We supply boatyards, harbour offices and fish farms with inspection equipment, and they now ask for a way to look at hulls, moorings and nets without a diver.
We need a tethered underwater camera drone to complete the surface station that we already sell.

1. Volume: 3,000 a year.
2. One person carries and launches it: at most 480 x 300 x 130 mm and 3.5 kg, without tether.
3. It works down to 100 m, rated IP68, in sea and fresh water from 0 to 30 °C.
4. It makes 1.5 m/s ahead in still water with 20 m of tether trailing, and turns on the spot.
5. Under way, the pilot can aim the view 45° up or down. When it holds depth in still water, the view stays within 10° of level.
6. It records 4K video and sends a live picture up the tether. Its light sources give at least 2,000 lm together.
7. One charge lasts 2 hours of inspection at about 0.5 m/s with the lights at half power. Our charger gives 12.6 V at 3 A through a 5.5 x 2.1 mm plug.
8. Our tether is 4 mm across, with load fibres round one data pair in a 2 mm inner sheath. It carries no supply power. The station wakes the drone by putting 12 V, 5 mA on the pair.
9. Users pull it out of the water by the tether, with snatches of up to 150 N.
10. Without power it rises slowly by itself in either water. Users adapt it from one to the other with one common hand tool.
11. Water in a damaged lamp, motor or battery must not reach the electronics. Our workshops must be able to replace any of these without exposing the electronics.

# The design

**Dry tubes in a wet body**

Depth comes first. At 100 m the water presses with 1025 x 9.81 x 100 = 1.0 MPa. The simplest body would be one dry moulding. Even if ribs divide its floor into long strips 100 mm wide, a 3 mm skin sees 0.5 x 1.0 x (100/3)² = 556 MPa, ten times what PC-ABS bears. So the outer body floods and doesn't bear the depth, and round aluminium housings keep things dry.

One long tube for everything would save seals, but a battery change would then expose the electronics, which need 11 forbids. I use three: a 70 mm hull in the middle for camera and boards, and a 46 mm battery tube in a pod on each side. The hull's wall is 2 mm. The long-tube formula, which ignores the help of the ends, gives collapse at 2 x 69,000/0.89 x (2/70)³ = 3.6 MPa. The battery tube, with 1.5 mm, comes to 5.4 MPa. Caps plug into each end with two O-rings, squeezed 20%. Their shoulders take the water's push, and radial screws keep them from coming out.

The window is a bought toughened disc, 44 x 5 mm. Supported at 39.4 mm, it sees 1.21 x 1.0 x (19.7/5)² = 19 MPa. The lamp glass, 25 x 3 mm, sees 21 MPa. Toughened glass, good for about 120 MPa, carries both.

**Four thrusters, and where they push**

Hull, pods and wings show the water about 0.016 m². With a drag coefficient of 0.3, that is 5.4 N at 1.5 m/s. Twenty metres of trailing tether add 0.5 x 1000 x 1.5² x π x 0.004 x 20 x 0.01 = 2.8 N. I put two 44 mm propellers at the stern, 210 mm apart, so that driving them against each other turns the vehicle on the spot. I estimate 5.3 N from each at 2 m/s, 10.6 N together against the 8.2 N needed.

For aiming the view, a tilting camera would look at the bezel through a flat window, and would need a dome and a servo. I tilt the vehicle instead. Two 37 mm lift propellers stand in tunnels between hull and pods. Level with the centre of gravity they would lift evenly but have no lever to pitch with. I set them forward, at y 115, about 71 mm ahead of it. The centre of buoyancy lies 4.2 mm over the weight, so the greatest righting moment is 3.1 x 9.81 x 0.0042 = 0.13 N m. Two lift thrusters at an estimated 3.5 N each give 7 x 0.071 = 0.50 N m, enough for any angle in still water. The price is that they can't lift the vehicle level with much force: the righting moment balances at most 0.13/0.071 = 1.8 N. The vehicle dives by putting its nose down and driving ahead.

Sealed motors would need four rotating seals at 1.0 MPa. A 1 mm wide lip on a 3 mm shaft presses with about 9.4 N, and at a friction of 0.3 drags with 4 mN m, over a quarter of the lift motor's rated 15 mN m. So the motors run flooded: epoxy-coated stators, stainless shafts and polymer bushes with water between them, without gears. The rear motors are rated at 0.045 N m and peak at 0.068 N m, which takes 5 A at 13.6 mN m an ampere. The lift motors peak at 0.030 N m with 2.5 A. Forward thrust, 8 N at rest, reaches the aft bush through a 9 mm washer at under 0.2 MPa.

**Weight against water**

Without added buoyancy the vehicle sinks. A longer hull tube gains only about 2.7 g per millimetre after its own weight, so the 380 g that I need would take 140 mm and break the length limit. Rigid foam of 300 kg/m³ fills the upper shell's wings and tail instead, about 540 cm³ of it. It sits high and the packs lie on the floors of their tubes, which gives the 4.2 mm.

Sea water lifts the 3.1 litres by about 80 g more than fresh water does. A 92 g stainless plate, 80 g under water, balances that. It lies loose under a belly cover with two screws, and the user leaves it out for fresh water. The works trims the scatter of the build with up to five 1 mm plates and five 0.2 mm shims bonded into the cover, which take off 11 g and 2.2 g each. I aim for 19 g of spare lift at sea and 18 g in fresh water. Held down by the forward thrusters, that tips the camera about 6° at sea. In fresh water the plate's low weight is missing: 18 x 71/(3,100 x 4.2 - 80 x 43) = 0.133, or about 8°. The plate also lies 15 mm ahead of the centre of gravity, so leaving it out lifts the nose by 80 x 15/(3,100 x 4.2 - 80 x 43) = 0.125, or about 7°, against that tilt. The tank must show what remains.

Trapped air would spoil this trim, so the crown, hump and pods have 1.6 mm bleed holes.

**Ten leads through one wall**

Four motors, two lamps, two batteries, the charge socket and the tether all enter the hull's rear cap. Fixed glands would tie each unit to the electronics. Instead every lead ends in a potted plug that seals in a 12 mm bore and mates with an M12 insert bonded in behind it. The cores are bared in the plug's resin, which keeps water from creeping along them from a flooded unit. One plate holds all ten plugs.

Inside, boards sit above and below a bent aluminium tray. Gap pads and two side strips lead their 10 W into the tube. Camera, 4K processor with card, and two-wire modem are bought modules. An optocoupler on the pair wakes the logic, so the vehicle needs no switch.

Two packs of 3,050 mAh hold 2 x 3.05 x 11.1 = 68 Wh. With a tenth kept back, 2 hours allow 30 W. Electronics and half light take about 17 W, which leaves 13 W for the motors.

The tether's fibres are hitched round a pin and potted in an anchor trapped under the upper shell. The 150 N goes from there into the shell and through fourteen screws, 11 N each on average, to the lower one.

**Making and opening it**

At 3,000 a year moulds are justified for the shells, tail, ducts and propellers. The PC-ABS shells have 2 mm walls and part at mid-height, so saddles, bosses and ribs draw straight out with 0.7° of draft. Lift ducts and propellers are PA6-GF30. Pressure parts are turned from 6061 bar and tube and anodised. The tray and keeper are laser-cut sheet.

The hull is built and vacuum-tested by itself. The upper shell lies upside down and takes tether, float, hull, lamps, thrusters and batteries. Lamp and lift leads run in a channel between float and battery tube. Then come the tail, the ten plugs and their keeper, and the lower shell, for which the tail is drawn back 8 mm. Service runs backwards, and a lift thruster or lamp comes out only after the battery beside its lead.

**Against the brief**

1. Volume: every made part has a process for 3,000 a year; not costed.
2. Size and mass: met, 432 x 266 x 114 mm and about 3.1 kg, within 480 x 300 x 130 mm and 3.5 kg.
3. Depth: the tubes and glasses have margin by calculation; IP68 is to be tested. I estimate the boards at under 25 K over the water, also to be tested.
4. Speed: to be tested. Turning on the spot: met by the stern pair.
5. Aiming 45°: the lift thrusters' 0.50 N m exceeds the righting moment of 0.13 N m. The moments of flow and tether must be added to that sum, and the aim is to be tested under way. Holding a steep angle also moves the vehicle. Level within 10°: about 6° at sea by calculation. Sea water at 0 °C, with 1,028 kg/m³, adds 9 g of lift, and the trim may be 1.1 g out: (19 + 9 + 1.1) x 71/(3,100 x 4.2) = 0.159, or 9.1°. An 84 g ballast plate would leave 7 g more lift and make it 11.4°. The heavier plate costs those 7 g in warm sea water too; to be tested in both waters. If the 4.2 mm prove to be under 3.9 mm, weight must go lower.
6. Video: recording met by the bought modules, 12 MP against 8.3 MP for 4K; live picture to be tested over the full tether. Light: met, 2 x 1,200 = 2,400 lm against 2,000 lm.
7. Two hours: to be tested, also at 0 °C, where packs give less. Charger: met, 3 cells x 4.2 V = 12.6 V, with a 5.5 x 2.1 mm socket.
8. Tether and wake signal: met, by a 4.4 mm bore for the 4 mm jacket and an optocoupler for 12 V, 5 mA.
9. Snatch of 150 N: to be tested, above all on the shell's crown and the potted fibres. The anchor isn't sized for the tether's full strength.
10. Rising by itself: to be tested in both waters, above all in fresh water at 30 °C, which is lighter and takes about 10 g of the 18 g to spare, while the foam gives up 4 g at 100 m. That leaves 4 g. With trim plates of 11 g alone, a vehicle could be 5.5 g too heavy, and some would miss it there. The shims keep the error within 1.1 g, so about 3 g are left. Foam that soaks up 0.6% of its volume uses them up, so its uptake and the tether's weight in water must be known before release. Sea water at 30 °C takes about 10 g of its 19 g, which leaves about 4 g after foam and trim error. Changeover: met, two cross-head screws and one screwdriver.
11. Separation: to be tested, with flooded leads under pressure. Replacement: met; the hull stays shut.

Weak spots remain. There is no sacrificial anode, so the aluminium relies on its coat and on jointing compound round stainless screws. Each housing needs an anode, or a sea-water trial without one. Grit will wear the open bushes, whose life is to be tested. The four motor plugs share one coding, as do the battery and charge plugs. A pack is live as soon as its plug goes in, so a laser marks each plug's tail and the rear cap's rim beside its bore with the same number, 1 to 10. Only these marks guard against a swap. That stays open: the charge and lift plugs need codings of their own, and each motor a test run after service.

design.py (build123d, millimetres) builds the pieces and their assembly, and ends with product, the parts list, where each made piece names the folder of its shop programs. Its other words: bodies: what moves as one, the first standing still; joins: how the copies of a body hold; joints: a tree, each at 0 in the pose drawn; cables: drawn only; order: each copy with the way it comes from, and how far; show: about six seconds of the product at work; comes_out: pulls right out; yearly: how many are made in a year; spec: the ratings, loads, sizes and flows of such a product; aside: pushed off its place meanwhile; drives: what moves each axis; balances: it walks, flies, swims or balances. Part 1 of 3:

FILE: design.py
"""Tethered underwater camera drone with four thrusters.

x runs to port, y from the camera face to the tail, z up. Heights count from the seam of the shells.
Round pieces are built about their own z axis; their half sections are given as (diameter, z).
"""
import functools
import math
from bisect import bisect

from build123d import *


# ---------------------------------------------------------------- layout
LENGTH = 432
SEAM_Z = 56  # over the ballast's lowest point
POD_X = 105
TUNNEL_X, TUNNEL_Y, TUNNEL_D = 57, 115, 39
TETHER_Y, TETHER_D = 183, 4
SIDES = (1, -1)  # port, starboard
PRESS, RUN = 0.03, 0.04  # on diameter
THREAD_EASE = 0.07  # each half of an anodised thread is cut so much free on diameter: the coat takes 0.05 of it
DRAFT = 0.7  # ribs, bosses and bores

# ---------------------------------------------------------------- skin
WALL = 2
CENTRE_ROWS = [(20, 0, 0), (23, 27, 27), (27, 37, 37), (34, 41, 41), (55, 42, 42), (115, 42, 43), (183, 42, 44), (265, 44, 46),
               (300, 42, 43), (340, 36, 35), (372, 29, 25), (400, 24, 13), (413, 19, 6), (416, 0, 0)]  # y, half width, half height
POD_ROWS = [(11, 0), (14, 16), (19, 23), (28, 27), (45, 28), (280, 28), (330, 26), (368, 19), (390, 12), (400, 8), (404, 0)]  # y, radius
WING_ROWS = [(35, 0), (40, 12), (57, 21), (90, 26), (120, 26), (190, 23), (260, 19), (310, 16), (346, 11), (362, 0)]  # y, half thickness
BLEND_ROWS = [(20, 30, 16), (60, 42, 22), (150, 34, 23), (280, 28, 24), (345, 22, 22), (385, 10, 10), (420, 4, 4)]  # y, blend into hull and pod
NOTCH_X, NOTCH_HALF, FRONT_SWEEP, REAR_SWEEP = 58, 28, 8, 16  # the wing's edges curve out toward hull and pod
WING_END_X = 85
STATIONS = [0, 5, 9.5, 13, 15.5, 17.5, 19, 20.5, 22, 23.5, 25, 26.5, 28, 30, 32, 34, 36, 38, 40.5, 43.5, 47, 52, 58, 64, 69, 73, 77, 80, 83, 86, 89, 92, 95, 98, 101.5, POD_X]
FAN = [9, 19, 30, 42, 54, 66, 78, 90]  # sections that lean out round the pod's flank

# ---------------------------------------------------------------- shells
SCREWS = [(43, 45), (75, 43), (74, 188), (43, 310), (POD_X - 9.5, 370), (POD_X + 9.5, 370)]
TAIL_SCREW = (14.5, 400)
BORE_D = 6.2  # recess for a screw head
BOSS_D, WELL_D, PILOT_D, SPIGOT, SEAT_Z = 6.4, 9.2, 2.3, 1.5, 3.5
RIB = 1.2  # at its tip
INSERT_D, INSERT_L = 4, 5  # heat-set, M3
VENT_W, VENT_COUNT, VENT_PITCH = 1.3, 6, 3.5
VENTS = [((19, 85), (29, 85), (0, VENT_PITCH), (0, VENT_PITCH)),  # first slot's ends, and the step of each end
         ((16.5, 359), (27, 363), (0, VENT_PITCH), (-0.9, 3.2)),
         ((POD_X + 16, 338), (POD_X + 21, 344), (-0.5, VENT_PITCH), (-0.6, 3.2))]
SPOKE_W, SPOKE_Z, SPOKE_ANGLES = 2.8, 20.5, (270, 30, 150)
HULL_SADDLES, SADDLE_X, SADDLE_Z, BATTERY_SADDLES = (62, 150, 215, 258), 26, 24.5, (105, 190, 275)
KEY_X = 3.3  # ribs beside a screw head keep hull and battery tubes from turning
# The vehicle displaces 3.1 litres and lies level, with 19 g to spare in sea water, 18 g in fresh water, and its buoyancy 4.2 mm over its weight.
FLOAT_PLAN = [(10, 105), (TUNNEL_X, 105), (TUNNEL_X, 126), (88, 126), (88, 296), (80, 336), (36, 344), (29, 353), (0, 353), (0, 328), (39, 328), (39, 278), (10, 278)]
FLOAT_PLAY, FLOAT_DRAFT, FLOAT_STEP = 0.3, 1, (130, 17)  # the step (y, z) blunts the edge between hull and tunnel
FOAM_DENSITY = 0.3  # rigid subsea polyurethane, rated to 200 m; at 100 m it gives up 4 g of lift
# The lamp and lift leads lie in a channel between float and battery tube, whose mouth is narrower than they are. Behind it they cross
# with the battery lead in a channel of the float's keel, which a rib of the lower shell closes.
RUN_X, RUN_ROOF, RUN_FORK_Y, RUN_WIDE = 79.8, 11.6, 84, (78.4, 268)  # the channel's wall and roof; it widens to this x from this y
CROSS_Y, CROSS_ROOF, CROSS_RIB_X = (316, 328), 1.6, 58
KEEL_H, KEEL_PLAN = 5, [(35.5, 126), (RUN_X, 126), (RUN_X, RUN_WIDE[1]), (RUN_WIDE[0], RUN_WIDE[1]), (RUN_WIDE[0], 334), (39, 334), (39, 278), (35.5, 278)]
FORKS, FORK_Y, FORK_Z = [(80, 350), (88.5, 340)], 355.2, 2  # x and front end of the ribs that hold a rear motor's lead and fence off its rotor
POD_END_Y, STRUT_Y, STRUT_W, FIN_W = 399, 366, 6, 1.8

# ---------------------------------------------------------------- tail, charge port, ballast, tether
DUCT_D, DUCT_BORE, DUCT_Y, DUCT_SCREW_Y = 50, 46.4, 407, 410
PLANE_T = 3
PLANE = [(0, 382), (7, 382), (9, 395), (18, 395), (19, 400), (POD_X - DUCT_D / 2 + 1, DUCT_Y + 1), (POD_X - DUCT_D / 2 + 1, LENGTH - 1), (31, LENGTH - 1), (16, 417), (0, 417)]
PORT_D, PORT_Y, PORT_SHOULDER_Y, PORT_END_Y = 19, 377, 413, 427
PORT_Z = -(PLANE_T + PORT_D) / 2
PORT_RINGS, PORT_THREAD, PORT_LAND = (2.2, 5.4), 16, 16.4
CAP_ROOM = 0.6  # the tail plane is hollowed over the cap
PORT_SCREWS, PORT_SCREW_SUNK, PORT_SCREW_DEPTH = (394, 405), 0.3, 4.2
CAP_L, CAP_FLOOR, CROWN_FLAT, CROWN_H, CROWN_R = 19, 17.3, 10, 2.8, 5.2
BALLAST_Y, BALLAST_PITCH, BALLAST_SEAT, POST_D, POST_H = 171, 80, 39.5, 7, 6.3
BALLAST_ROWS = [(0, 58, 17), (8, 56.5, 16), (13, 53, 13.5), (SEAM_Z - BALLAST_SEAT, 45, 6.5)]  # depth, half length, half width
WEIGHT, WEIGHT_T, WEIGHT_PLAY = (78, 28, 19.5), 6, 0.3  # length, width, width at the ends; 92 g, for sea water
TRIM, TRIM_T, TRIM_COUNT, TRIM_MOST = (74, 24, 16), 1, 2, 5  # 11 g of lift each; the works fits none to five in the tank
SHIM_T, SHIM_COUNT, SHIM_MOST = 0.2, 4, 5  # 2.2 g of lift each, likewise
TRIM_Z = POST_H + TRIM_MOST * TRIM_T + SHIM_MOST * SHIM_T
FLOOD_D, FLOOD_PITCH = 8, 100  # the ballast cover floods from the shell by a hole over each of its ends
BOOT_Z, BOOT_H, BOOT_D, BOOT_TOP = 43.5, 14.5, 10, 6.5
BOOT_RIBS, BOOT_RIB_W, BOOT_RIB_H = 6, 1.6, 6
ANCHOR_D, ANCHOR_H, STEM_D, STEM_H, ANCHOR_SLOT, BASKET_D = 16, 6, 6.8, 11, (4, 4.8), 10
STEM_BORE, STEM_MOUTH, ANCHOR_PIN = 4.4, (5.2, 0.7), (2, 12, -2.5, 2.6)  # the pin's diameter, length, y and z
ANCHOR_FLATS, COLLAR_WALL = 13, 1.8  # the flats take the tether's twist
NECK_D, NECK_L, BARB_L, PAIR_D, PAIR_Z = 6.1, 3, 5.5, 2, 36.4  # the pair lies in a round, filled inner sheath
BLEED_D, BLEED_R, BLEED_Z = 1.6, 5.6, 41.8  # air leaves the crown before and behind the boot's foot
BLEEDS, CROWN_GAP = [(0, 265), (POD_X, 270)], 2  # pinholes in the hump and the pods, which the air reaches by a gap in each rib
BOOT_BORE, BOOT_GRIP = NECK_D - 0.3, TETHER_D - 0.3  # stretched over the barb and the jacket

# ---------------------------------------------------------------- pressure hull
BEZEL_D, BEZEL_L, BEZEL_BACK, NOSE_D, NOSE_END_Y = 54, 11, 65, 73, 25.8
FILTER_D, APERTURE_D, LIP = 40.5, 36, 4  # mouth for a 40 mm filter holder
BEZEL_THREAD, WINDOW_D, WINDOW_T, WINDOW_GASKET, SQUEEZE = 52, 44, 5, 1.5, 0.2
GASKET_BORE, SLIP_T, KEY_SLOT, KEY_SPAN = 39, 0.25, 3, 40  # the bezel turns on a slip ring, by a key in two slots of its lip: 400 N at 3 N m
WINDOW_Y = LIP + SLIP_T + WINDOW_GASKET * (1 - SQUEEZE)
GLAND, GROOVE_W = 1.6, 2.7  # for 2 mm cord
HULL_D, HULL_WALL, HULL_SEAL, HULL_Y, HULL_END_Y = 70, 2, 66.4, 30, 286
PLUG_L, PLUG_PLAY, PLUG_SCREW, PLUG_RINGS, HULL_SCREWS = 18, 0.1, 4, (10, 14.5), (72, 180, 288)
MOUTH, MOUTH_PAST, RAMP = 0.8, 1.8, 1.3  # a tube is wider up to past its screw holes, whose edges would cut the O-rings
NOSE_BORE, HOOD_SEAT, HOOD_BORE = 52, 32, 17
CAP_D, CAP_FLANGE, CAP_T, CAP_CUP = 74, 7, 14, 60
FITTING_D, SHANK, CAP_FITTINGS = 8, 8, {"sensor": 9.5, "test": -4}  # M8; heights in the rear cap
PENETRATOR_HEX, PENETRATOR_H, PENETRATOR_CUP = 13, 12, (8, 9)
LEAD_D, MOTOR_LEAD_D, PACK_LEAD_D, BEND = 3, 3.5, 4.5, 3.1  # bends in diameters

# ---------------------------------------------------------------- lead plugs
# Each lead ends in a potted plug that seals in a reamed bore of the rear cap, and mates there with an M12 insert (IEC 61076-2).
# A laser marks the plug's tail and the cap's rim beside the bore with the same number, 1 to 10 in the order of SOCKETS.
SOCKET_D, SOCKET_PCD, SOCKET_MOUTH = 12, 46, 12.7
SOCKETS = {"tether": -18, "charge": 18, **{(lead, s): s * (18 + 36 * k) for k, lead in enumerate(("lamp", "battery", "rear", "lift"), 1) for s in SIDES}}  # degrees from the top
SPIGOT_L, SPIGOT_RINGS, COLLAR_D, COLLAR_T, TAIL_D, TAIL_L = 9, (2, 5.2), 13.8, 2, 10, 10
CORE_BORE, RESIN_D, WAIST = 7.5, 8, (0, 2)  # the waist bears the resin against the water
M12_NOSE, M12_MOUTH, M12_PCD, M12_L, M12_SEAT, M12_BACK = 8.1, 8.3, 5, 9, 1.5, 7
M12_FLANGE, M12_SKIRT, M12_CUP = 9.2, (7.9, 6.9, 5), (1.4, 3)  # the skirt (across, bore, length) stands between the solder cups and the metal
CODINGS = {"Tether": ("D", 4, 45), "Lamp": ("A", 4, 135), "Power": ("T", 12, 225), "Motor": ("S", 12, 315)}  # coding, amperes, angle of the key
HUMP_D, HUMP_H = 31.6, COLLAR_T + 0.1  # the rear cap's boss, which carries the keeper
KEEPER_D, KEEPER_T, KEEPER_SLOT, KEEPER_SCREWS = 44, 2, 13, [(-5, 12.5), (-5, -12.5)]

# ---------------------------------------------------------------- electronics
TRAY_Y, INNER_Y = HULL_Y + PLUG_L + 1, HULL_END_Y + CAP_FLANGE - CAP_T  # the tray runs from behind the nose to the rear cap's floor
TRAY_L, TRAY_W, TRAY_T, TRAY_TOP, TRAY_D = 200, 57.2, 1.5, -6, HULL_D - 2 * HULL_WALL - 0.7
FACE_W, FOOT_X, TONGUE_W, TONGUE_END, TRAY_SCREWS = 40, (TRAY_W / 2 - 6, TRAY_W / 2), 23, 9, [(7.5, 5), (-7.5, 5)]
DRIVER_HOLE, SENSOR_NOTCH = 7, 7.5  # a long driver reaches the tray's screws through the camera's flange
TRAY_WINDOWS, TRAY_WINDOW = (103, 183), (44, 13)
# The boards' 10 W pass through gap pads into the tray, and from its flanks through two strips into the tube: no board is 25 K over the water.
FLANK_Y, FLANK_TOP, HEAT_STRIP, GAP_PAD, GAP_PAD_T = 15, 3.5, (2, 6, 180), 16, 5
FLANK_X = TRAY_W / 2 + 2 * TRAY_T
STANDOFF_D, STANDOFF_H, BOARD_T, BOARD_HOLE = 4.2, 6, 1.6, 2.7
CAMERA_HOLES, CAMERA_STANDOFF = [(15, 3), (-15, 3)], 8
MODULE, MODULE_Y, MODULE_HOLES = (48, 42), 75, [(20, 17), (-20, -17)]
CONTROLLER, CONTROLLER_Y, CONTROLLER_HOLES = (54, 66), 144, [(x, y) for x in (-23.5, 23.5) for y in (-29.5, 29.5)]
POWER, POWER_Y, POWER_HOLES = (54, 52), 215, [(x, y) for x in (-23.5, 23.5) for y in (-22.5, 8)]
DRIVER, DRIVER_X, DRIVER_Y, DRIVER_HOLES = (26, 54), 13.5, (134, POWER_Y), [(9.6, -12), (-9.6, 14)]
# Sockets, in each board's own x and y.
PEG_D = 3  # Micro-Fit 3.0
CONTROLLER_SOCKETS = {"supply": (1.3, 27), "wake": (-23.3, -10.5), "depth": (0, 18), ("lamp", 1): (20.5, 18), ("lamp", -1): (-20.5, 18), ("rear", 1): (14, 28), ("rear", -1): (-14, 28),
                      ("lift", 1): (16, -28), ("lift", -1): (-16, -28), "video": (-5.5, -28), "modem": (6, -28)}
POWER_SOCKETS = {("battery", 1): (18, 20), ("battery", -1): (-18, 20), "charge": (0, 21.5), "logic": (0, -18.4),
                 ("rear", 1): (9.7, -18.5), ("rear", -1): (-9.7, -18.5), ("lift", 1): (16.7, -18.5), ("lift", -1): (-16.7, -18.5)}
DRIVER_SOCKETS = {"supply": (-5.5, -23.5), "signal": (8.5, -23), "motor": (0, 22.4)}
LAMP_DRIVER, BRIDGE_Y = (20.5, 3.6), 3  # hot spots of the controller and of a driver board
XT30 = dict(wide=10.2, high=5.2, back=-1.6, face=7.5, nose=(8.8, 5.8, 3.8), grip=7, pins=(-2.5, 2.5), legs=-5.7, holes=[(-2.5, -5.7), (2.5, -5.7)], drill=1.9)
MICRO_FIT = dict(wide=12.6, high=4.4, back=-3.4, face=4.6, nose=(8.8, 6.6, 3), grip=7.4, pins=(-3, 0, 3), legs=-4.3, holes=[(0, 0)], drill=PEG_D)

# ---------------------------------------------------------------- batteries
BATTERY_D, BATTERY_WALL, BATTERY_SEAL, BATTERY_Y, BATTERY_END_Y = 46, 1.5, 43.4, 78, 296
LID_FLANGE, LID_T, LID_L, LID_CUP, LID_SCREW, LID_RINGS, LID_SCREWS = 2, 8, 14.5, 36, 3, (7.8, 11.8), (0, 180)
PACK, PACK_Z = (21, 30), -5.6  # it lies on the tube's floor
PACK_SOCKET, PACK_LOOP = (6, 20), 75  # the socket's x and its way from the pack's end; the lead turns back so far from that end
PAD_T, PAD_SHEET, PADS = 9, 12, (2, 3)  # pads before and behind a pack, which trim the vehicle level
PACK_Y = BATTERY_Y + LID_T - LID_FLANGE + PADS[0] * PAD_T
PACK_L = BATTERY_END_Y - (LID_T - LID_FLANGE + PADS[1] * PAD_T) - PACK_Y

# ---------------------------------------------------------------- lamps
LAMP_Y, LAMP_D, RING_D, RING_BORE, RING_MOUTH, RING_T, RING_Z, SPANNER_PCD = 13.5, 32.4, 29, 20.5, 22.5, 3, 0.2, 25.2
LAMP_L, LAMP_GROOVE_Z, LAMP_GROOVE, GLASS_D, GLASS_T, LAMP_GASKET = 22.1, 16.5, (28.4, 2), 25, 3, 1
SMALL_GLAND, SMALL_GROOVE_W = 1.2, 2  # for 1.5 mm cord
REFLECTOR_D, REFLECTOR_H, REFLECTOR_GAP, LED_BOARD_D, THERMAL_T = 22.4, 3.7, 0.8, 22, 0.5
EMITTER, EMITTER_DOME, EMITTER_H, EMITTER_HOLE = 5, 4.6, 3.1, 7.6
LAMP_LEAD_R, LAMP_LEAD_ANGLE = 7, 120
GLASS_Z = RING_Z + RING_T + LAMP_GASKET * (1 - SQUEEZE)
LED_Z = GLASS_Z + GLASS_T + REFLECTOR_GAP + REFLECTOR_H + BOARD_T  # the board's back
LAMP_FLOOR = LED_Z + THERMAL_T

# ---------------------------------------------------------------- thrusters
REAR_PROP = dict(d=44, hub=10, high=11, pitch=34, chord=13)
LIFT_PROP = dict(d=37, hub=12, high=9, pitch=24, chord=12)
BLADES, BLADE_ROOT, BLADE_TIP, BLADE_EDGE = 3, 2, 1.2, 0.4  # thicknesses along the axis
PROP_PLAY = 0.1  # in a moulded bore
STERN_D, STERN_END_Y, PROP_Y = 9, 408, 412
# Motors. Each is laid out along its own z from the end of its stator tube.
REAR = dict(shaft=4, seat=3, bush=(5.5, 9.5, 0.75, 6), tube=8, stator=(22, 13), ring=(28, 26, 18.3), clip=(3.2, 7), washer=(4.3, 9, 0.8))
LIFT = dict(shaft=3, seat=3, bush=(4.5, 7.5, 0.75, 5), tube=6, stator=(14, 8), ring=(18.5, 17, 13.5), clip=(2.3, 6), washer=(3.2, 7, 0.5))
REAR_Y, FLANGE_Y, FLANGE_D, FLANGE_T, FLANGE_FLATS, STATOR_TURN = 338, 358, 28, 3, 22, 77
STATOR_Z, WINDING, END_FLOAT, CLIP_T, BELL_PLATE, BELL_HUB = 0.5, 1.2, 0.2, 0.6, 2.5, 1.5
LEAD_IN, STOP_D, STOP_T, STOP_BORE, DOWEL_DEPTH = 0.2, 3.9, 1, (4.1, 1.2), 2.5  # the lift shaft's collar and its recess
LIFT_Z, LIFT_SEAT_Z, BASE_D, BASE_PILOT, BASE_PCD, DOWEL_R = -1.5, -18, 19, 8, 14.5, 4.1
LIFT_RING_TOP, LIFT_WALL, HUB_D, HUB_T, ARM_W, ARM_Z = 6, 1.7, 21, 5, 2.6, (-21, -15)
LUG_R, LUG_ANGLES, LUG_T = 26, (90, 235, 305), 2.5
BASE_SCREWS = (90, 210, 330)
LEAD_EYE, HUB_COVER_T, DRAIN_D = (10.2, 12.6, 6.4), 0.5, 2  # the eye (from, to, across) holds the lead off the rotor

UP, DOWN = (Align.CENTER, Align.CENTER, Align.MIN), (Align.CENTER, Align.CENTER, Align.MAX)
CUT = Mode.SUBTRACT
LEAN = math.tan(math.radians(DRAFT))
OVER = 50  # higher than any point of the skin


# ================================================================ features
def polar(d, angle):
    return d / 2 * math.cos(math.radians(angle)), d / 2 * math.sin(math.radians(angle))


def half(*corners):
    """A half section in the XZ plane from corners (diameter, z) or (diameter, z, chamfer)."""
    plain, points = [Vector(c[0] / 2, c[1]) for c in corners], []
    for k, (corner, p) in enumerate(zip(corners, plain)):
        points += [p + (q - p).normalized() * corner[2] for q in (plain[k - 1], plain[(k + 1) % len(plain)])] if len(corner) > 2 else [p]
    return Plane.XZ * Face(Wire.make_polygon(points))


def groove(d0, d1, z, width):
    """Cuts a ring between two diameters, centred on z."""
    revolve(half((d0, z - width / 2), (d1, z - width / 2), (d1, z + width / 2), (d0, z + width / 2)), Axis.Z, mode=CUT)


def drilled(d, depth):
    """Cuts a drilled hole with its point, down from each current location."""
    Cylinder(d / 2, depth, align=DOWN, mode=CUT)
    with Locations((0, 0, -depth)):
        Cone(0, d / 2, 0.3 * d, align=DOWN, mode=CUT)


TAP_DRILL = {2: 1.6, 2.5: 2.05, 3: 2.5, 8: 6.8}
PITCH = {2: 0.4, 2.5: 0.45, 3: 0.5, 8: 1.25}


def tapped(d, depth):
    """Cuts a blind tapped hole, drilled two pitches deeper."""
    Cylinder(d / 2, depth, align=DOWN, mode=CUT)
    drilled(TAP_DRILL[d], depth + 2 * PITCH[d])


def radial(d, z, angles):
    """Places on a diameter, with z pointing outward."""
    return [Rot(0, 0, a) * Pos(d / 2, 0, z) * Rot(0, 90, 0) for a in angles]


def post(x, y, d, z0, z1, mode=Mode.ADD):
    """A round boss or pin, d across at z0, that widens by the draft toward z1."""
    grown = d / 2 + LEAN * abs(z1 - z0)
    with Locations((x, y, min(z0, z1))):
        Cone(*((d / 2, grown) if z1 > z0 else (grown, d / 2)), abs(z1 - z0), align=UP, mode=mode)


def drafted(outline, z0, z1):
    """A prism on a convex outline at z0 (anticlockwise) that widens by the draft toward z1."""
    points, grown = [Vector(*p) for p in outline], []
    for k, p in enumerate(points):
        a, b = ((v - u).normalized().cross(Vector(0, 0, 1)) for u, v in ((points[k - 1], p), (p, points[(k + 1) % len(points)])))
        grown.append(p + (a + b) / (1 + a.dot(b)) * LEAN * abs(z1 - z0))
    return Solid.make_loft([Wire.make_polygon([p + Vector(0, 0, z) for p in ring]) for ring, z in ((points, z0), (grown, z1))], ruled=True)


def strip(a, b, width):
    """The outline of a bar from a to b."""
    a, b = Vector(*a), Vector(*b)
    side = (b - a).normalized().cross(Vector(0, 0, width / 2))
    return [(p.X, p.Y) for p in (a + side, b + side, b - side, a - side)]


def rib(a, b, z):
    """A rib of a shell, from its tip at z up into the skin."""
    return drafted(strip(a, b, RIB), z, OVER)


def pod_rib(y, reach, z, whole):
    """A rib across the pod: whole, or in two, so that air runs along the upper shell's crown."""
    spans = [(-reach, reach)] if whole else [(-reach, -CROWN_GAP), (CROWN_GAP, reach)]
    return [rib((POD_X + a, y), (POD_X + b, y), z) for a, b in spans]


def lengthwise(x, d, y0, y1, z=0):
    return Solid.make_cylinder(d / 2, y1 - y0, Plane((x, y0, z), x_dir=(0, 0, -1), z_dir=(0, 1, 0)))


def profile(x, points, width):
    """A side view (y, z), width wide about x."""
    return Solid.extrude(Face(Wire.make_polygon([(x - width / 2, y, z) for y, z in points])), (width, 0, 0))


# ================================================================ skin
def curve(ys, values):
    """A smooth curve through the values that never overshoots them, and runs on straight."""
    rates = [(v - u) / (b - a) for a, b, u, v in zip(ys, ys[1:], values, values[1:])]
    slopes = [rates[0], *(2 * p * q / (p + q) if p * q > 0 else 0 for p, q in zip(rates, rates[1:])), rates[-1]]

    def at(y):
        k = bisect(ys, y) - 1
        if not 0 <= k < len(rates):
            k = 0 if k < 0 else -1
            return values[k] + slopes[k] * (y - ys[k])
        h = ys[k + 1] - ys[k]
        t = (y - ys[k]) / h
        return (1 - t) ** 2 * ((1 + 2 * t) * values[k] + t * h * slopes[k]) + t * t * ((3 - 2 * t) * values[k + 1] + (t - 1) * h * slopes[k + 1])
    return at


def squares(rows, column):
    return curve([r[0] for r in rows], [r[column] ** 2 for r in rows])


centre_high, pod_radius, wing_high = squares(CENTRE_ROWS, 2), squares(POD_ROWS, 1), squares(WING_ROWS, 1)
hull_blend, pod_blend = squares(BLEND_ROWS, 1), squares(BLEND_ROWS, 2)
centre_ratio = curve([r[0] for r in CENTRE_ROWS[1:-1]], [r[2] / r[1] for r in CENTRE_ROWS[1:-1]])


def blend(a, b, size):
    return max(a, b) + max(size - abs(a - b), 0) ** 3 / (6 * size * size)


def height_squared(x, y):
    """Of the skin over the seam: the middle lobe, the wing and the pod, blended. Negative outside the plan."""
    x = abs(x)
    bow = 1 - math.exp(-abs((x - NOTCH_X) / NOTCH_HALF) ** 3)
    sweep = FRONT_SWEEP * math.exp(-(y / 90) ** 2) - REAR_SWEEP * math.exp(-((y - POD_END_Y) / 90) ** 2)
    wing = wing_high(y + bow * sweep) - max(x - WING_END_X, 0) ** 2
    centre = centre_high(y) - (centre_ratio(y) * x) ** 2
    return blend(blend(centre, wing, hull_blend(y)), pod_radius(y) - (x - POD_X) ** 2, pod_blend(y))


def skin_z(x, y):
    return math.sqrt(height_squared(x, y))


def edge_of(inside, a, b):
    for _ in range(26):
        a, b = ((a + b) / 2, b) if inside((a + b) / 2) else (a, (a + b) / 2)
    return a


@functools.cache
def skin_section(x0, lean, count=48):
    """Points and normals of one section from nose to tail, on a plane through x0 that leans outward."""
    s, c = math.sin(math.radians(lean)), math.cos(math.radians(lean)) * (lean < 90)
    y0, y1 = (edge_of(lambda y: height_squared(x0, y) > 0, LENGTH / 2, end) for end in (0, LENGTH))
    points = []
    for k in range(count + 1):
        y = y0 + (y1 - y0) * (1 - math.cos(math.pi * k / count)) / 2
        r = edge_of(lambda r: height_squared(x0 + r * s, y) > (r * c) ** 2, 0, OVER) if 0 < k < count else 0
        x, z = x0 + r * s, r * c
        normal = Vector(height_squared(x - 0.5, y) - height_squared(x + 0.5, y), height_squared(x, y - 0.5) - height_squared(x, y + 0.5), 2 * z)
        points.append((Vector(x, y, z), normal.normalized()))
    return points


@functools.cache
def skin(inset=0):
    """The port half of the body above the seam, lofted from the keel line out; with inset, the room inside its wall."""
    rows = [skin_section(x, 0) for x in STATIONS] + [skin_section(POD_X + 2 + a / 30, a) for a in FAN]
    sections = [Wire([Edge.make_spline([p - n * inset for p, n in row], parameters=list(range(len(row))))]) for row in rows]
    top, keel = Shell.make_loft(sections).face(), Edge.make_line(sections[0] @ 0, sections[0] @ 1)
    seam = top.edges().sort_by(lambda e: (e @ 0.5).Z)[:3]
    return Solid(Shell([top, Face(Wire([*seam, keel])), Face(Wire([sections[0].edge(), keel]))])).fix()


# ================================================================ shells
def flatted(d, flats, z0, z1):
    """The anchor's round with two flats, widening by the draft toward z1."""
    with BuildPart() as part:
        post(0, TETHER_Y, d, z0, z1)
        add(drafted(strip((0, TETHER_Y - d), (0, TETHER_Y + d), flats), z0, z1), mode=Mode.INTERSECT)
    return part.part


def ballast_outline(z, grow=0):
    return Plane((0, BALLAST_Y, z)) * Face(Wire([Edge.make_ellipse(BALLAST_ROWS[0][2] + grow, BALLAST_ROWS[0][1] + grow)]))


def ballast_pocket(z, grow):
    return Solid.make_loft([ballast_outline(z, grow).wire(), ballast_outline(OVER, grow + 0.5).wire()], ruled=True)


BALLAST_SCREWS = [(0, BALLAST_Y + s * BALLAST_PITCH / 2) for s in SIDES]
LUGS = [(TUNNEL_X + polar(2 * LUG_R, a)[0], TUNNEL_Y + polar(2 * LUG_R, a)[1]) for a in LUG_ANGLES]


@functools.cache
def strut():
    """The fin that carries a duct, with its gusset, stop and screw pad; the core cuts away what lies under it."""
    r, x, stop = DUCT_BORE / 2, POD_X, DUCT_Y - 2
    with BuildPart() as part:
        add(drafted(strip((x, STRUT_Y - 6), (x, stop + 1), FIN_W), OVER / 2, 0) & profile(x, [(STRUT_Y - 6, 0), (DUCT_Y, 0), (DUCT_Y, r + 1.3), (STRUT_Y - 6, 18)], 10))
        gusset = [(x - 1.5, STRUT_Y + 6), (x + 1.5, STRUT_Y + 6), (x + 1.9, stop + 1), (x - 1.9, stop + 1)]
        add(drafted(gusset, OVER / 2, 0) & profile(x, [(STRUT_Y, 0), (DUCT_Y, 0), (DUCT_Y, r - 2.2), (STRUT_Y, 16.5)], 10))
        add(drafted(strip((x, stop), (x, DUCT_Y - 0.4), STRUT_W + 3), DUCT_D / 2, 0))
        add(drafted(strip((x, stop + 1), (x, DUCT_SCREW_Y + 3), STRUT_W), DUCT_D / 2, 0) & lengthwise(x, DUCT_BORE, stop, LENGTH))
    return part.part.solid()


@functools.cache
def shell_inside(lower):
    """Ribs, saddles, collars and bosses; they run on into the skin."""
    with BuildPart() as ribs:
        for y in HULL_SADDLES:
            add(rib((3, y), (SADDLE_X, y), SADDLE_Z))
        if not lower:
            add(rib((ANCHOR_FLATS / 2 + 1, TETHER_Y), (SADDLE_X, TETHER_Y), SADDLE_Z))  # spreads the tether's pull
        add(rib((KEY_X, HULL_END_Y - 10), (KEY_X, HULL_END_Y - 0.4), 30))  # stops the rear cap, and keys it by a screw head
        add(lengthwise(0, HULL_D, 0, LENGTH), mode=CUT)
        for y in BATTERY_SADDLES:
            add([r - lengthwise(POD_X, BATTERY_D, 0, LENGTH) for r in pod_rib(y, 16, 17.3, lower)])
        for y in (BATTERY_Y - LID_FLANGE - 1, BATTERY_END_Y + LID_FLANGE + 1):
            add(pod_rib(y, 12, 15, lower))
        add([r - lengthwise(POD_X, LAMP_GROOVE[0], 0, LENGTH) for r in pod_rib(LAMP_Y + LAMP_GROOVE_Z, 18, 7, lower)])
        for y, z, whole in ((FLANGE_Y - 0.75, 7, lower), (FLANGE_Y + FLANGE_T + 0.75, 2, lower), (POD_END_Y - 7, 2, True)):
            add([r - lengthwise(POD_X, STERN_D, 0, LENGTH) for r in pod_rib(y, 12, z, whole)])
        for x, y in FORKS:
            fork = rib((x, y), (x, FORK_Y + 4), 0.2)
            add(fork if lower else fork - drafted(strip((x - 2, FORK_Y), (x + 2, FORK_Y), MOTOR_LEAD_D + 0.1), FORK_Z + MOTOR_LEAD_D / 2 + 0.1, -1))
        if lower:
            add(rib((CROSS_RIB_X, CROSS_Y[0] - 4), (CROSS_RIB_X, CROSS_Y[1] + 4), KEEL_H + 0.2))
        else:
            add(rib((RUN_X - 6, RUN_FORK_Y), (RUN_X + 5, RUN_FORK_Y), 2) - drafted(strip((RUN_X + 5, RUN_FORK_Y - 2), (RUN_X + 5, RUN_FORK_Y + 2), 10), RUN_ROOF, -1))
        for s in SIDES:
            add(rib((POD_X + 6 * s, FLANGE_Y - 0.75), (POD_X + 6 * s, FLANGE_Y + FLANGE_T + 0.75), FLANGE_FLATS / 2))
            add(rib((POD_X + KEY_X * s, BATTERY_Y), (POD_X + KEY_X * s, BATTERY_Y + 2 * LID_SCREW), BATTERY_D / 2))
        post(TUNNEL_X, TUNNEL_Y, TUNNEL_D + 2 * LIFT_WALL, -LIFT_SEAT_Z if lower else LIFT_RING_TOP, OVER)
        for x, y in SCREWS:
            post(x, y, WELL_D if lower else BOSS_D + 2 * LEAN * SPIGOT, 0, OVER)
        post(*TAIL_SCREW, WELL_D if lower else POST_D, PLANE_T / 2, OVER)
        for x, y in () if lower else LUGS:
            post(x, y, BOSS_D, LIFT_RING_TOP, OVER)
    with BuildPart() as middle:
        if lower:
            add(ballast_pocket(BALLAST_SEAT - WALL, WALL + 0.3))
        else:
            add(flatted(ANCHOR_D + 2 * COLLAR_WALL, ANCHOR_FLATS + 2 * COLLAR_WALL, HULL_D / 2 + 1, OVER))
    return [*ribs.solids(), *middle.solids()]


@functools.cache
def shell_openings(lower):
    """What the core's steel cuts: vents, tunnels, pilot holes and the half bores on the seam."""
    with BuildPart() as tunnel:
        post(TUNNEL_X, TUNNEL_Y, TUNNEL_D - 0.5, OVER - 5, 2)
        for a in SPOKE_ANGLES:
            x, y = polar(TUNNEL_D + 6, a)
            if not lower:
                add(drafted(strip((TUNNEL_X, TUNNEL_Y), (TUNNEL_X + x, TUNNEL_Y + y), SPOKE_W - 0.2), SPOKE_Z, OVER), mode=CUT)
            else:  # a notch for each arm of the duct
                add(drafted(strip((TUNNEL_X + x / 2, TUNNEL_Y + y / 2), (TUNNEL_X + x, TUNNEL_Y + y), ARM_W + 0.5), 0.1 - ARM_Z[0], 4))
    with BuildPart() as holes:
        for a, b, step_a, step_b in VENTS:
            for k in range(VENT_COUNT):
                ends = [(p[0] + k * d[0], p[1] + k * d[1]) for p, d in ((a, step_a), (b, step_b))]
                top = max(skin_z(*p) for p in ends) + 2
                add(drafted(strip(*ends, VENT_W - 0.1), top, max(min(skin_z(*p) for p in ends) - 11, 1)))
        for x, y in [*SCREWS, *([TAIL_SCREW] if lower else LUGS)]:
            with Locations((x, y, -2)):
                Cylinder(1.7 if lower else PILOT_D / 2, 2 + (SEAT_Z + 0.5 if lower else skin_z(x, y) - WALL - 0.8), align=UP)
        if lower:
            for x, y in SCREWS:
                post(x, y, BOSS_D + 0.3, SPIGOT, -1)
        else:
            with Locations((*TAIL_SCREW, -2)):
                Cylinder(INSERT_D / 2, 2 + PLANE_T / 2 + INSERT_L + 0.8, align=UP)
        add(lengthwise(POD_X, LAMP_D + 0.2, 0, LAMP_Y + 8))
        under = [(POD_END_Y, -1), (LENGTH, -1), (LENGTH, 17.5), (DUCT_Y - 2, 17.5), (POD_END_Y + 0.5, 13)]
        add(profile(POD_X, under, 30))
        with Locations((POD_X, DUCT_SCREW_Y, 15)):
            Cylinder(0.85, 10, align=UP)
        for x, y in () if lower else BLEEDS:
            post(x, y, BLEED_D, skin_z(x, y) + 1, skin_z(x, y) - WALL - 1)
    with BuildPart() as middle:
        add(lengthwise(0, HULL_D + 0.2, 0, HULL_Y + 2))
        add(lengthwise(0, NOSE_D + 0.6, 0, NOSE_END_Y + 0.1))
        add(Solid.make_box(60, 30, PLANE_T, Plane((-30, TAIL_SCREW[1] - 0.5, -PLANE_T / 2))))
        if lower:
            add(lengthwise(0, PORT_D + 0.3, PORT_Y - 6, LENGTH, -PORT_Z))
            add(drafted(strip((0, PORT_Y + 20), (0, LENGTH), PORT_D + 0.4), 0.8 - PORT_Z, -1))
            for s in SIDES:
                post(0, BALLAST_Y + s * FLOOD_PITCH / 2, FLOOD_D, BALLAST_SEAT + 1, BALLAST_SEAT - WALL - 1)
        else:
            post(0, TETHER_Y, STEM_D + 0.3, OVER, HULL_D / 2)
            add(flatted(ANCHOR_D + 0.4, ANCHOR_FLATS + 0.2, HULL_D / 2 + ANCHOR_H, HULL_D / 2 - 1))
            add(drafted(strip((0, TETHER_Y - ANCHOR_D), (0, TETHER_Y + ANCHOR_D), ANCHOR_SLOT[0]), BLEED_Z, HULL_D / 2 - 1))
            for s in SIDES:
                post(0, TETHER_Y + s * BLEED_R, BLEED_D, OVER, BLEED_Z - 1)
    return [*tunnel.solids(), *holes.solids(), *middle.solids()]


@functools.cache
def shell_outside(lower):
    """The solid quarter body with all that the cavity forms: strut, screw recesses, and the ballast's or the boot's seat."""
    with BuildPart() as recesses:
        if lower:
            add(ballast_pocket(BALLAST_SEAT, 0.3))
            for x, y in [*SCREWS, TAIL_SCREW]:
                post(x, y, BORE_D, SEAT_Z, OVER)
        else:
            post(0, TETHER_Y, BOOT_D + 0.4, BOOT_Z, OVER)
    body = skin().fuse(strut()).cut(*recesses.solids())
    if not lower:
        return body
    with BuildPart() as posts:
        for x, y in BALLAST_SCREWS:
            post(x, y, POST_D, BALLAST_SEAT + POST_H, BALLAST_SEAT)
            with Locations((x, y, BALLAST_SEAT + POST_H)):
                Cylinder(INSERT_D / 2, POST_H, align=DOWN, mode=CUT)
        split(bisect_by=Plane.YZ)
    return body.fuse(*posts.solids())


@functools.cache
def shell_room(lower):
    return skin(WALL).cut(*shell_inside(lower))


def spigots():
    """The upper bosses' ends, which locate the lower shell."""
    with BuildPart() as part:
        for x, y in SCREWS:
            for s in SIDES:
                post(s * x, y, BOSS_D, -SPIGOT, 0)
                with Locations((s * x, y)):
                    Cylinder(PILOT_D / 2, SPIGOT, align=DOWN, mode=CUT)
    return part.solids()


def shell(lower):
    port = shell_outside(lower).cut(shell_room(lower), *shell_openings(lower))
    with BuildPart() as part:
        add([port, port.mirror(Plane.YZ), *([] if lower else spigots())])
    return part.part


def make_upper_shell():
    return shell(False)


def make_lower_shell():
    """Built with its seam down, like the upper one."""
    return shell(True)


def duct_bore(x, y0, y1):
    return Solid.make_cone(*(DUCT_BORE / 2 + 0.009 * (y - DUCT_Y) for y in (y0, y1)), y1 - y0, Plane((x, y0, 0), z_dir=(0, 1, 0)))


def tail_blank():
    """The tail plane with both ducts, before their bores."""
    r, bore = DUCT_D / 2, DUCT_BORE / 2 - 1
    with BuildPart() as part:
        with BuildSketch():
            Polygon(*PLANE, *[(-x, y) for x, y in PLANE[-2:0:-1]], align=None)
        extrude(amount=PLANE_T / 2, both=True)
        fillet(part.edges().filter_by(Axis.Z).filter_by(lambda e: e.center().Y > 410 and 10 < abs(e.center().X) < 50), 8)
        for s in SIDES:
            with BuildSketch() as section:
                with Locations((s * POD_X, 0)):
                    Polygon((0, DUCT_Y - 0.1), (bore, DUCT_Y - 0.1), (r - 0.4, DUCT_Y + 0.2), (r, DUCT_Y + 0.7), (r, LENGTH - 0.7), (r - 0.4, LENGTH - 0.2), (bore, LENGTH + 0.1), (0, LENGTH + 0.1), align=None)
            revolve(axis=Axis((s * POD_X, 0, 0), (0, 1, 0)))
        for s in SIDES:
            with Locations((s * TAIL_SCREW[0], TAIL_SCREW[1])):
                Cylinder(1.7, 10, mode=CUT)
            with Locations(*[Pos(s * POD_X, DUCT_SCREW_Y, up * (r + 0.2)) * Rot(90 - 90 * up, 0, 0) for up in SIDES]):
                CounterSinkHole(1.2, 2.35, depth=4, counter_sink_angle=90)
        with Locations(*[(0, y, PLANE_T / 2) for y in PORT_SCREWS]):
            CounterSinkHole(1.7, 3.4 + PORT_SCREW_SUNK, depth=5, counter_sink_angle=90)
        add(lengthwise(0, PORT_D + 2 * CAP_ROOM, PORT_SHOULDER_Y - CAP_ROOM, LENGTH, PORT_Z), mode=CUT)
    return part.part


def make_tail():
    with BuildPart() as part:
        add(tail_blank())
        add([duct_bore(s * POD_X, DUCT_Y - 1, LENGTH + 1) for s in SIDES], mode=CUT)
    return part.part


def blister(inset=0):
    """The ballast cover's outer body, from its rim at z = 0 up; with inset, its room."""
    rows = [(z - inset * (k / (len(BALLAST_ROWS) - 1)) ** 3, a - inset, b - inset * (1 - z / 30)) for k, (z, a, b) in enumerate(BALLAST_ROWS)]
    with BuildPart() as part:
        for z, a, b in rows:
            with BuildSketch(Plane.XY.offset(z)):
                Ellipse(b, a)
        loft()
    return part.part


def cover_parts():
    """The cover's outside with its screw recesses, and what its core forms."""
    spots = [(0, s * BALLAST_PITCH / 2) for s in SIDES]
    with BuildPart() as outside:
        add(blister())
        for x, y in spots:
            post(x, y, BORE_D, POST_H + WALL, OVER, mode=CUT)
    with BuildPart() as room:
        add(blister(WALL))
        for x, y in spots:
            post(x, y, WELL_D, POST_H, OVER, mode=CUT)
            with Locations((x, y, 1)):
                Cylinder(1.7, POST_H + WALL, align=UP)
        for y in (-20, 20):
            add(rib((-20, y), (20, y), TRIM_Z), mode=CUT)
    return outside.part, room.part


def make_ballast_cover():
    outside, room = cover_parts()
    with BuildPart() as part:
        add(outside)
        add(room, mode=CUT)
    return part.part


def ballast_plate(size, notch, thickness):
    length, width, end = size
    with BuildPart() as part:
        with BuildSketch():
            with BuildLine():
                for s in SIDES:
                    ThreePointArc((s * end / 2, -length / 2), (s * width / 2, 0), (s * end / 2, length / 2))
                    Line((-end / 2, s * length / 2), (end / 2, s * length / 2))
            make_face()
            with Locations(*[(0, s * BALLAST_PITCH / 2) for s in SIDES]):
                Circle(notch / 2 + WEIGHT_PLAY, mode=CUT)
        extrude(amount=thickness)
    return part.part


def make_ballast_weight():
    """For sea water; it is left out in fresh water. The shell's two posts locate it, and the cover's screw wells shut it in."""
    return ballast_plate(WEIGHT, POST_D, WEIGHT_T)


def make_trim_plate():
    """Takes up the scatter of the build. Bonded into the cover, between its screw wells."""
    return ballast_plate(TRIM, WELL_D + 0.2, TRIM_T)


def make_trim_shim():
    """A fifth of a trim plate, bonded on top of them; it keeps the trim within 1.1 g."""
    return ballast_plate(TRIM, WELL_D + 0.2, SHIM_T)


def float_blank():
    """The port half of the float's plan, drawn up with its draft."""
    with BuildPart() as part:
        with BuildSketch():
            Polygon(*[(x or -5, y) for x, y in FLOAT_PLAN], align=None)
        extrude(amount=OVER, taper=FLOAT_DRAFT)
    return part.part


def float_beds():
    """What shapes the float from below: the hull with the step beside it, and the port battery tube with the leads' channels."""
    step = drafted(strip((HULL_D / 2, 0), (HULL_D / 2, FLOAT_STEP[0]), TUNNEL_D), FLOAT_STEP[1], -1)
    (x, y), (front, back), turn = RUN_WIDE, CROSS_Y, BEND * LEAD_D
    run = drafted([(RUN_X, 0), (POD_X, 0), (POD_X, y + 1), (RUN_X, y + 1)], RUN_ROOF, -KEEL_H - 1)
    wide = drafted([(x, y), (POD_X, y), (POD_X, front - turn), (x, front - turn)], RUN_ROOF, -KEEL_H - 1)
    cross = drafted([(HULL_D / 2, front), (POD_X, front), (POD_X, back), (HULL_D / 2, back)], CROSS_ROOF, -KEEL_H - 1)
    bend = drafted([(x - turn, front + 1), (x + 1, front - turn - 1), (POD_X, front - turn - 1), (POD_X, front + 1)], CROSS_ROOF, -KEEL_H - 1)
    x, y = SCREWS[3][0] + WELL_D / 2 + 1.5, SCREWS[3][1]
    bay = drafted([(HULL_D / 2, y), (x, y), (x, front + 1), (HULL_D / 2, front + 1)], CROSS_ROOF, -KEEL_H - 1)  # leaves no thin wall beside the screw's well
    return [lengthwise(0, HULL_D, 0, HULL_END_Y).fuse(step), lengthwise(POD_X, BATTERY_D, 0, LENGTH).fuse(run, wide, cross, bend, bay)]


def float_holes(z0, z1):
    """Cuts the room for the tunnel and the shells' bosses, widening toward z1."""
    clear, (x, y) = 2 * FLOAT_PLAY, SCREWS[2]
    post(TUNNEL_X, TUNNEL_Y, TUNNEL_D + 2 * LIFT_WALL + 2 * clear, z0, z1, mode=CUT)
    for spot in (LUGS[0], SCREWS[3]):
        post(*spot, WELL_D + clear, z0, z1, mode=CUT)
    add(drafted(strip((x - (WELL_D + clear) / 2, y), (POD_X, y), WELL_D + clear), z0, z1), mode=CUT)


def make_float():
    """Rigid closed-cell foam that fills the upper shell's wings and tail, with a keel under the seam. The saddles locate it; vents, crown and plugs stay free."""
    with BuildPart() as keel:
        with BuildSketch():
            Polygon(*KEEL_PLAN, align=None)
        extrude(amount=-KEEL_H, taper=FLOAT_DRAFT)
        float_holes(0, -KEEL_H)
    with BuildPart() as port:
        add(float_blank())
        add(skin(WALL + FLOAT_PLAY), mode=Mode.INTERSECT)
        float_holes(0, OVER)
        for y in (*HULL_SADDLES[1:], TETHER_Y):
            add(drafted(strip((0, y), (SADDLE_X + 1, y), RIB + 2 * FLOAT_PLAY), 0, OVER), mode=CUT)
        add(keel.part)
        add(float_beds(), mode=CUT)
    with BuildPart() as part:
        add([port.part, port.part.mirror(Plane.YZ)])
    return part.part


STEM_TOP = ANCHOR_H + STEM_H

JACKET_Z = PAIR_Z + BEND * PAIR_D  # where the tether's outer jacket ends
PIN_PLACE = Pos(ANCHOR_FLATS / 2, *ANCHOR_PIN[2:]) * Rot(0, 90, 0)


def make_tether_anchor():
    """The tether's jacket is potted in the stem, under a flared mouth. Its fibres are hitched round the pin and potted in the basket;
    its sheathed pair leaves by the slot. The barb holds the boot."""
    top, deep, (mouth, flare) = STEM_TOP, ANCHOR_SLOT[1], STEM_MOUTH
    with BuildPart() as part:
        revolve(half((BASKET_D, 0), (ANCHOR_D, 0, 0.3), (ANCHOR_D, ANCHOR_H, 0.3), (STEM_D, ANCHOR_H), (STEM_D, top - BARB_L + 0.5), (BOOT_BORE, top),
                     (mouth, top), (STEM_BORE, top - flare), (STEM_BORE, deep), (BASKET_D, deep)), Axis.Z)
        groove(NECK_D, ANCHOR_D, top - BARB_L - NECK_L / 2, NECK_L)
        with Locations((0, ANCHOR_D / 2, 0)):
            Box(ANCHOR_SLOT[0], ANCHOR_D, ANCHOR_SLOT[1], align=UP, mode=CUT)
        Box(ANCHOR_FLATS, OVER, OVER, mode=Mode.INTERSECT)
        with Locations(PIN_PLACE):
            Cylinder(ANCHOR_PIN[0] / 2, ANCHOR_FLATS, align=DOWN, mode=CUT)
    return part.part


def make_anchor_potting():
    """It grips 8.7 mm of the jacket, and seals its end."""
    end, top, deep = JACKET_Z - HULL_D / 2, STEM_TOP - STEM_MOUTH[1], ANCHOR_SLOT[1]
    with BuildPart() as part:
        revolve(half((0, 0.2), (BASKET_D, 0.2), (BASKET_D, deep), (STEM_BORE, deep), (STEM_BORE, top), (TETHER_D, top), (TETHER_D, end), (0, end)), Axis.Z)
        with Locations((0, BEND * PAIR_D, end)):
            Torus(BEND * PAIR_D, PAIR_D / 2 + 0.1, rotation=(0, 90, 0), mode=CUT)
        with Locations(PIN_PLACE):
            Cylinder(ANCHOR_PIN[0] / 2, ANCHOR_FLATS, align=DOWN, mode=CUT)
    return part.part


def make_tether_boot():
    socket = HULL_D / 2 + STEM_TOP - BOOT_Z + 0.3
    with BuildPart() as part:
        revolve(half((BOOT_BORE, 0, 0.3), (BOOT_D, 0), (BOOT_D, 1), (BOOT_TOP, BOOT_H, 0.3), (BOOT_GRIP, BOOT_H), (BOOT_GRIP, socket), (BOOT_BORE, socket)), Axis.Z)
        grip = drafted(strip((BOOT_TOP / 2 + 0.2, 0), (BOOT_D / 2 - 0.2, 0), BOOT_RIB_W), BOOT_RIB_H, 0.5)
        with PolarLocations(0, BOOT_RIBS):
            add(grip)
    return part.part


PORT_L, PORT_STEP = PORT_END_Y - PORT_Y, PORT_SHOULDER_Y - PORT_Y
PORT_LAND_L, PORT_BORE, JACK_DEPTH = 7.5, 4.5, 16


def make_charge_port():
    """Takes a 5.5 x 2.1 panel socket, M8 x 1, and a potted penetrator for its lead. The screw holes are blind."""
    land = PORT_STEP + PORT_LAND_L
    with BuildPart() as part:
        revolve(half((PORT_BORE, 0), (PORT_D, 0, 0.5), (PORT_D, PORT_STEP, 0.2), (PORT_LAND, PORT_STEP), (PORT_LAND, land), (PORT_THREAD, land), (PORT_THREAD, PORT_L, 0.7),
                     (10.5, PORT_L), (10.5, PORT_L - 2), (PORT_BORE, PORT_L - 2)), Axis.Z)
        for z in PORT_RINGS:
            groove(PORT_LAND + 0.1 - 2 * SMALL_GLAND, PORT_D, PORT_STEP + z, SMALL_GROOVE_W)
        groove(PORT_THREAD - 1.5, PORT_D, land + 0.75, 1.5)
        with Locations((0, 0, PORT_L - 2)):
            Cylinder(4, 10, align=DOWN, mode=CUT)
            drilled(7, JACK_DEPTH - 2)
        with Locations(Rot(180, 0, 0)):
            tapped(FITTING_D, SHANK + 1)
        with Locations(*[place for y in PORT_SCREWS for place in radial(PORT_D, y - PORT_Y, [0])]):
            tapped(3, PORT_SCREW_DEPTH)
    return part.part


def make_port_cap():
    """M16 x 1, with a rounded crown."""
    rim, flat = (PORT_D / 2, CAP_L - CROWN_H), (CROWN_FLAT / 2, CAP_L)
    with BuildPart() as part:
        with BuildSketch(Plane.XZ):
            with BuildLine():
                RadiusArc(flat, rim, CROWN_R)
                Polyline(rim, (PORT_D / 2, 0.2), (PORT_D / 2 - 0.2, 0), (0, 0), (0, CAP_L), flat)
            make_face()
        revolve(axis=Axis.Z)
        bore = PORT_LAND + 0.1
        revolve(half((0, 0), (bore + 0.8, 0), (bore, 0.4), (bore, PORT_LAND_L + 0.5), (PORT_THREAD, PORT_LAND_L + 0.5), (PORT_THREAD, CAP_FLOOR - 1.6),
                     (PORT_THREAD - 1, CAP_FLOOR - 1.6), (PORT_THREAD - 1, CAP_FLOOR), (0, CAP_FLOOR)), Axis.Z, mode=CUT)
    return part.part


# ================================================================ pressure hull; z is the product's y
GLASS_SEAT = WINDOW_Y + WINDOW_T + GLAND
PLUG_D = HULL_SEAL - PLUG_PLAY
CASE_SCREW_DEPTH = 5  # tapped M2.5


def plug_land(plug, screw, shoulder, way):
    """Corners from a plug's shoulder over its screw land down to the diameter that carries the O-rings."""
    end = screw + MOUTH_PAST - 0.2
    return [(plug + MOUTH, shoulder), (plug + MOUTH, shoulder + way * end), (plug, shoulder + way * (end + RAMP))]


def make_bezel():
    """Smooth outside; the key's slots lie in the filter's mouth. It is screwed home to its shoulder with thread lock."""
    with BuildPart() as part:
        revolve(half((FILTER_D + 3, 0, 0.3), (BEZEL_D, 0, 0.6), (BEZEL_BACK, BEZEL_L, 0.3), (BEZEL_THREAD, BEZEL_L, 0.3), (BEZEL_THREAD, LIP), (APERTURE_D, LIP),
                     (APERTURE_D, LIP - 1.5), (FILTER_D, LIP - 1.5), (FILTER_D, 1.2), (FILTER_D + 3, 1.2)), Axis.Z)
        groove(BEZEL_THREAD - 1, BEZEL_THREAD + 0.4, LIP + 0.75, 1.5)
        with BuildSketch():
            SlotOverall(KEY_SPAN, KEY_SLOT)
        extrude(amount=LIP, mode=CUT)
    return part.part


def make_nose():
    end, front = HULL_Y + PLUG_L, LIP + 0.4
    with BuildPart() as part:
        with BuildSketch(Plane.XZ):
            with BuildLine():
                ThreePointArc((BEZEL_BACK / 2, BEZEL_L), ((BEZEL_BACK + NOSE_D) / 4 + 0.5, (BEZEL_L + NOSE_END_Y) / 2), (NOSE_D / 2, NOSE_END_Y))
                Polyline((NOSE_D / 2, NOSE_END_Y), (NOSE_BORE / 2, NOSE_END_Y), (NOSE_BORE / 2, BEZEL_L), (BEZEL_BACK / 2, BEZEL_L))
            make_face()
        revolve(axis=Axis.Z)
        revolve(half((WINDOW_D + 0.4, front, 0.3), (BEZEL_THREAD, front, 0.7), (BEZEL_THREAD, BEZEL_L), (BEZEL_BACK - 2, BEZEL_L), (BEZEL_BACK - 2, NOSE_END_Y), (HULL_D, NOSE_END_Y), (HULL_D, HULL_Y),
                     *plug_land(PLUG_D, PLUG_SCREW, HULL_Y, 1), (PLUG_D, end, 0.6), (NOSE_BORE, end, 0.4), (NOSE_BORE, GLASS_SEAT + 4), (HOOD_SEAT, GLASS_SEAT + 4), (HOOD_SEAT, GLASS_SEAT), (WINDOW_D + 0.4, GLASS_SEAT)), Axis.Z)
        groove(BEZEL_THREAD - 1.5, BEZEL_THREAD + 1, BEZEL_L - 0.75, 1.5)
        for z in PLUG_RINGS:
            groove(HULL_SEAL - 2 * GLAND, HULL_D, HULL_Y + z, GROOVE_W)
        with Locations(*radial(PLUG_D + MOUTH, HULL_Y + PLUG_SCREW, HULL_SCREWS)):
            tapped(2.5, CASE_SCREW_DEPTH)
    return part.part


def make_lens_hood():
    """Seats the window, and backs its O-ring against the water."""
    rim = WINDOW_D + 0.4 - 2 * 2.5
    with BuildPart() as part:
        revolve(half((HOOD_SEAT - 3, 0), (rim, 0), (rim, GLAND), (HOOD_SEAT - 0.2, GLAND), (HOOD_SEAT - 0.3, 4.5), (HOOD_BORE + 1.8, 7.5), (HOOD_BORE, 7.5), (HOOD_BORE, 6.2), (HOOD_SEAT - 3.1, 3.2)), Axis.Z)
    return part.part


def washer(bore, d, t):
    with BuildPart() as part:
        with BuildSketch():
            Circle(d / 2)
            Circle(bore / 2, mode=CUT)
        extrude(amount=t)
    return part.part


def make_window_gasket():
    return washer(GASKET_BORE, WINDOW_D, WINDOW_GASKET)


def make_slip_ring():
    """Self-adhesive film on the gasket's face; the bezel turns on it."""
    return washer(GASKET_BORE - 1, WINDOW_D, SLIP_T)


def case_tube(d, wall, seal, length, plug, screw, angles):
    """A tube with screw holes, a ramp and a sealing bore at each end."""
    end = [(d, 0, 0.2), (seal + MOUTH, 0, 0.3), (seal + MOUTH, screw + MOUTH_PAST), (seal, screw + MOUTH_PAST + RAMP), (seal, plug + 1), (d - 2 * wall, plug + 2)]
    with BuildPart() as part:
        revolve(half(*end, *[(across, length - z, *chamfer) for across, z, *chamfer in end[::-1]]), Axis.Z)
        with Locations(*radial(d, screw, angles), *radial(d, length - screw, angles)):
            Cylinder(BOARD_HOLE / 2, 2 * wall, align=DOWN, mode=CUT)
    return part.part


def make_hull_tube():
    return case_tube(HULL_D, HULL_WALL, HULL_SEAL, HULL_END_Y - HULL_Y, PLUG_L, PLUG_SCREW, HULL_SCREWS)


TRAY_HOLES = [Pos(z, x, CAP_FLANGE - CAP_T) * Rot(180, 0, 0) for x, z in TRAY_SCREWS]  # blind, in the cap's floor


HUMP_Z = CAP_FLANGE + HUMP_H
SOCKET_SPOTS = [polar(SOCKET_PCD, a) for a in sorted(SOCKETS.values())]
SOCKET_RAMP = (SOCKET_MOUTH - SOCKET_D) / 2 / math.tan(math.radians(30))  # leads the O-rings in
KEEPER_SCREW_DEPTH = 7  # tapped M3


def make_rear_cap():
    """z = 0 is its shoulder."""
    with BuildPart() as part:
        revolve(half((0, HUMP_Z), (0, CAP_FLANGE - CAP_T), (CAP_CUP, CAP_FLANGE - CAP_T), (CAP_CUP, -PLUG_L, 0.4), (PLUG_D, -PLUG_L, 0.6),
                     *plug_land(PLUG_D, PLUG_SCREW, 0, -1)[::-1], (CAP_D, 0, 0.3), (CAP_D, CAP_FLANGE, 0.5), (HUMP_D, CAP_FLANGE), (HUMP_D, HUMP_Z, 0.3)), Axis.Z)
        for z in PLUG_RINGS:
            groove(HULL_SEAL - 2 * GLAND, HULL_D, -z, GROOVE_W)
        with Locations(*radial(PLUG_D + MOUTH, -PLUG_SCREW, HULL_SCREWS)):
            tapped(2.5, CASE_SCREW_DEPTH)
        with Locations(*TRAY_HOLES):
            tapped(2.5, CASE_SCREW_DEPTH + 0.5)
        with Locations(*[(x, y, CAP_FLANGE) for x, y in SOCKET_SPOTS]):
            Cylinder(SOCKET_D / 2, CAP_T, align=DOWN, mode=CUT)
            Cone(SOCKET_D / 2, SOCKET_MOUTH / 2, SOCKET_RAMP, align=DOWN, mode=CUT)
        with Locations(*[(x, 0, HUMP_Z) for x in CAP_FITTINGS.values()]):
            Cylinder(FITTING_D / 2, CAP_T + HUMP_H, align=DOWN, mode=CUT)
        with Locations(*[(x, y, HUMP_Z) for x, y in KEEPER_SCREWS]):
            tapped(3, KEEPER_SCREW_DEPTH)
    return part.part


INSERT_Z = M12_SEAT - SPIGOT_L  # where a plug's insert seats
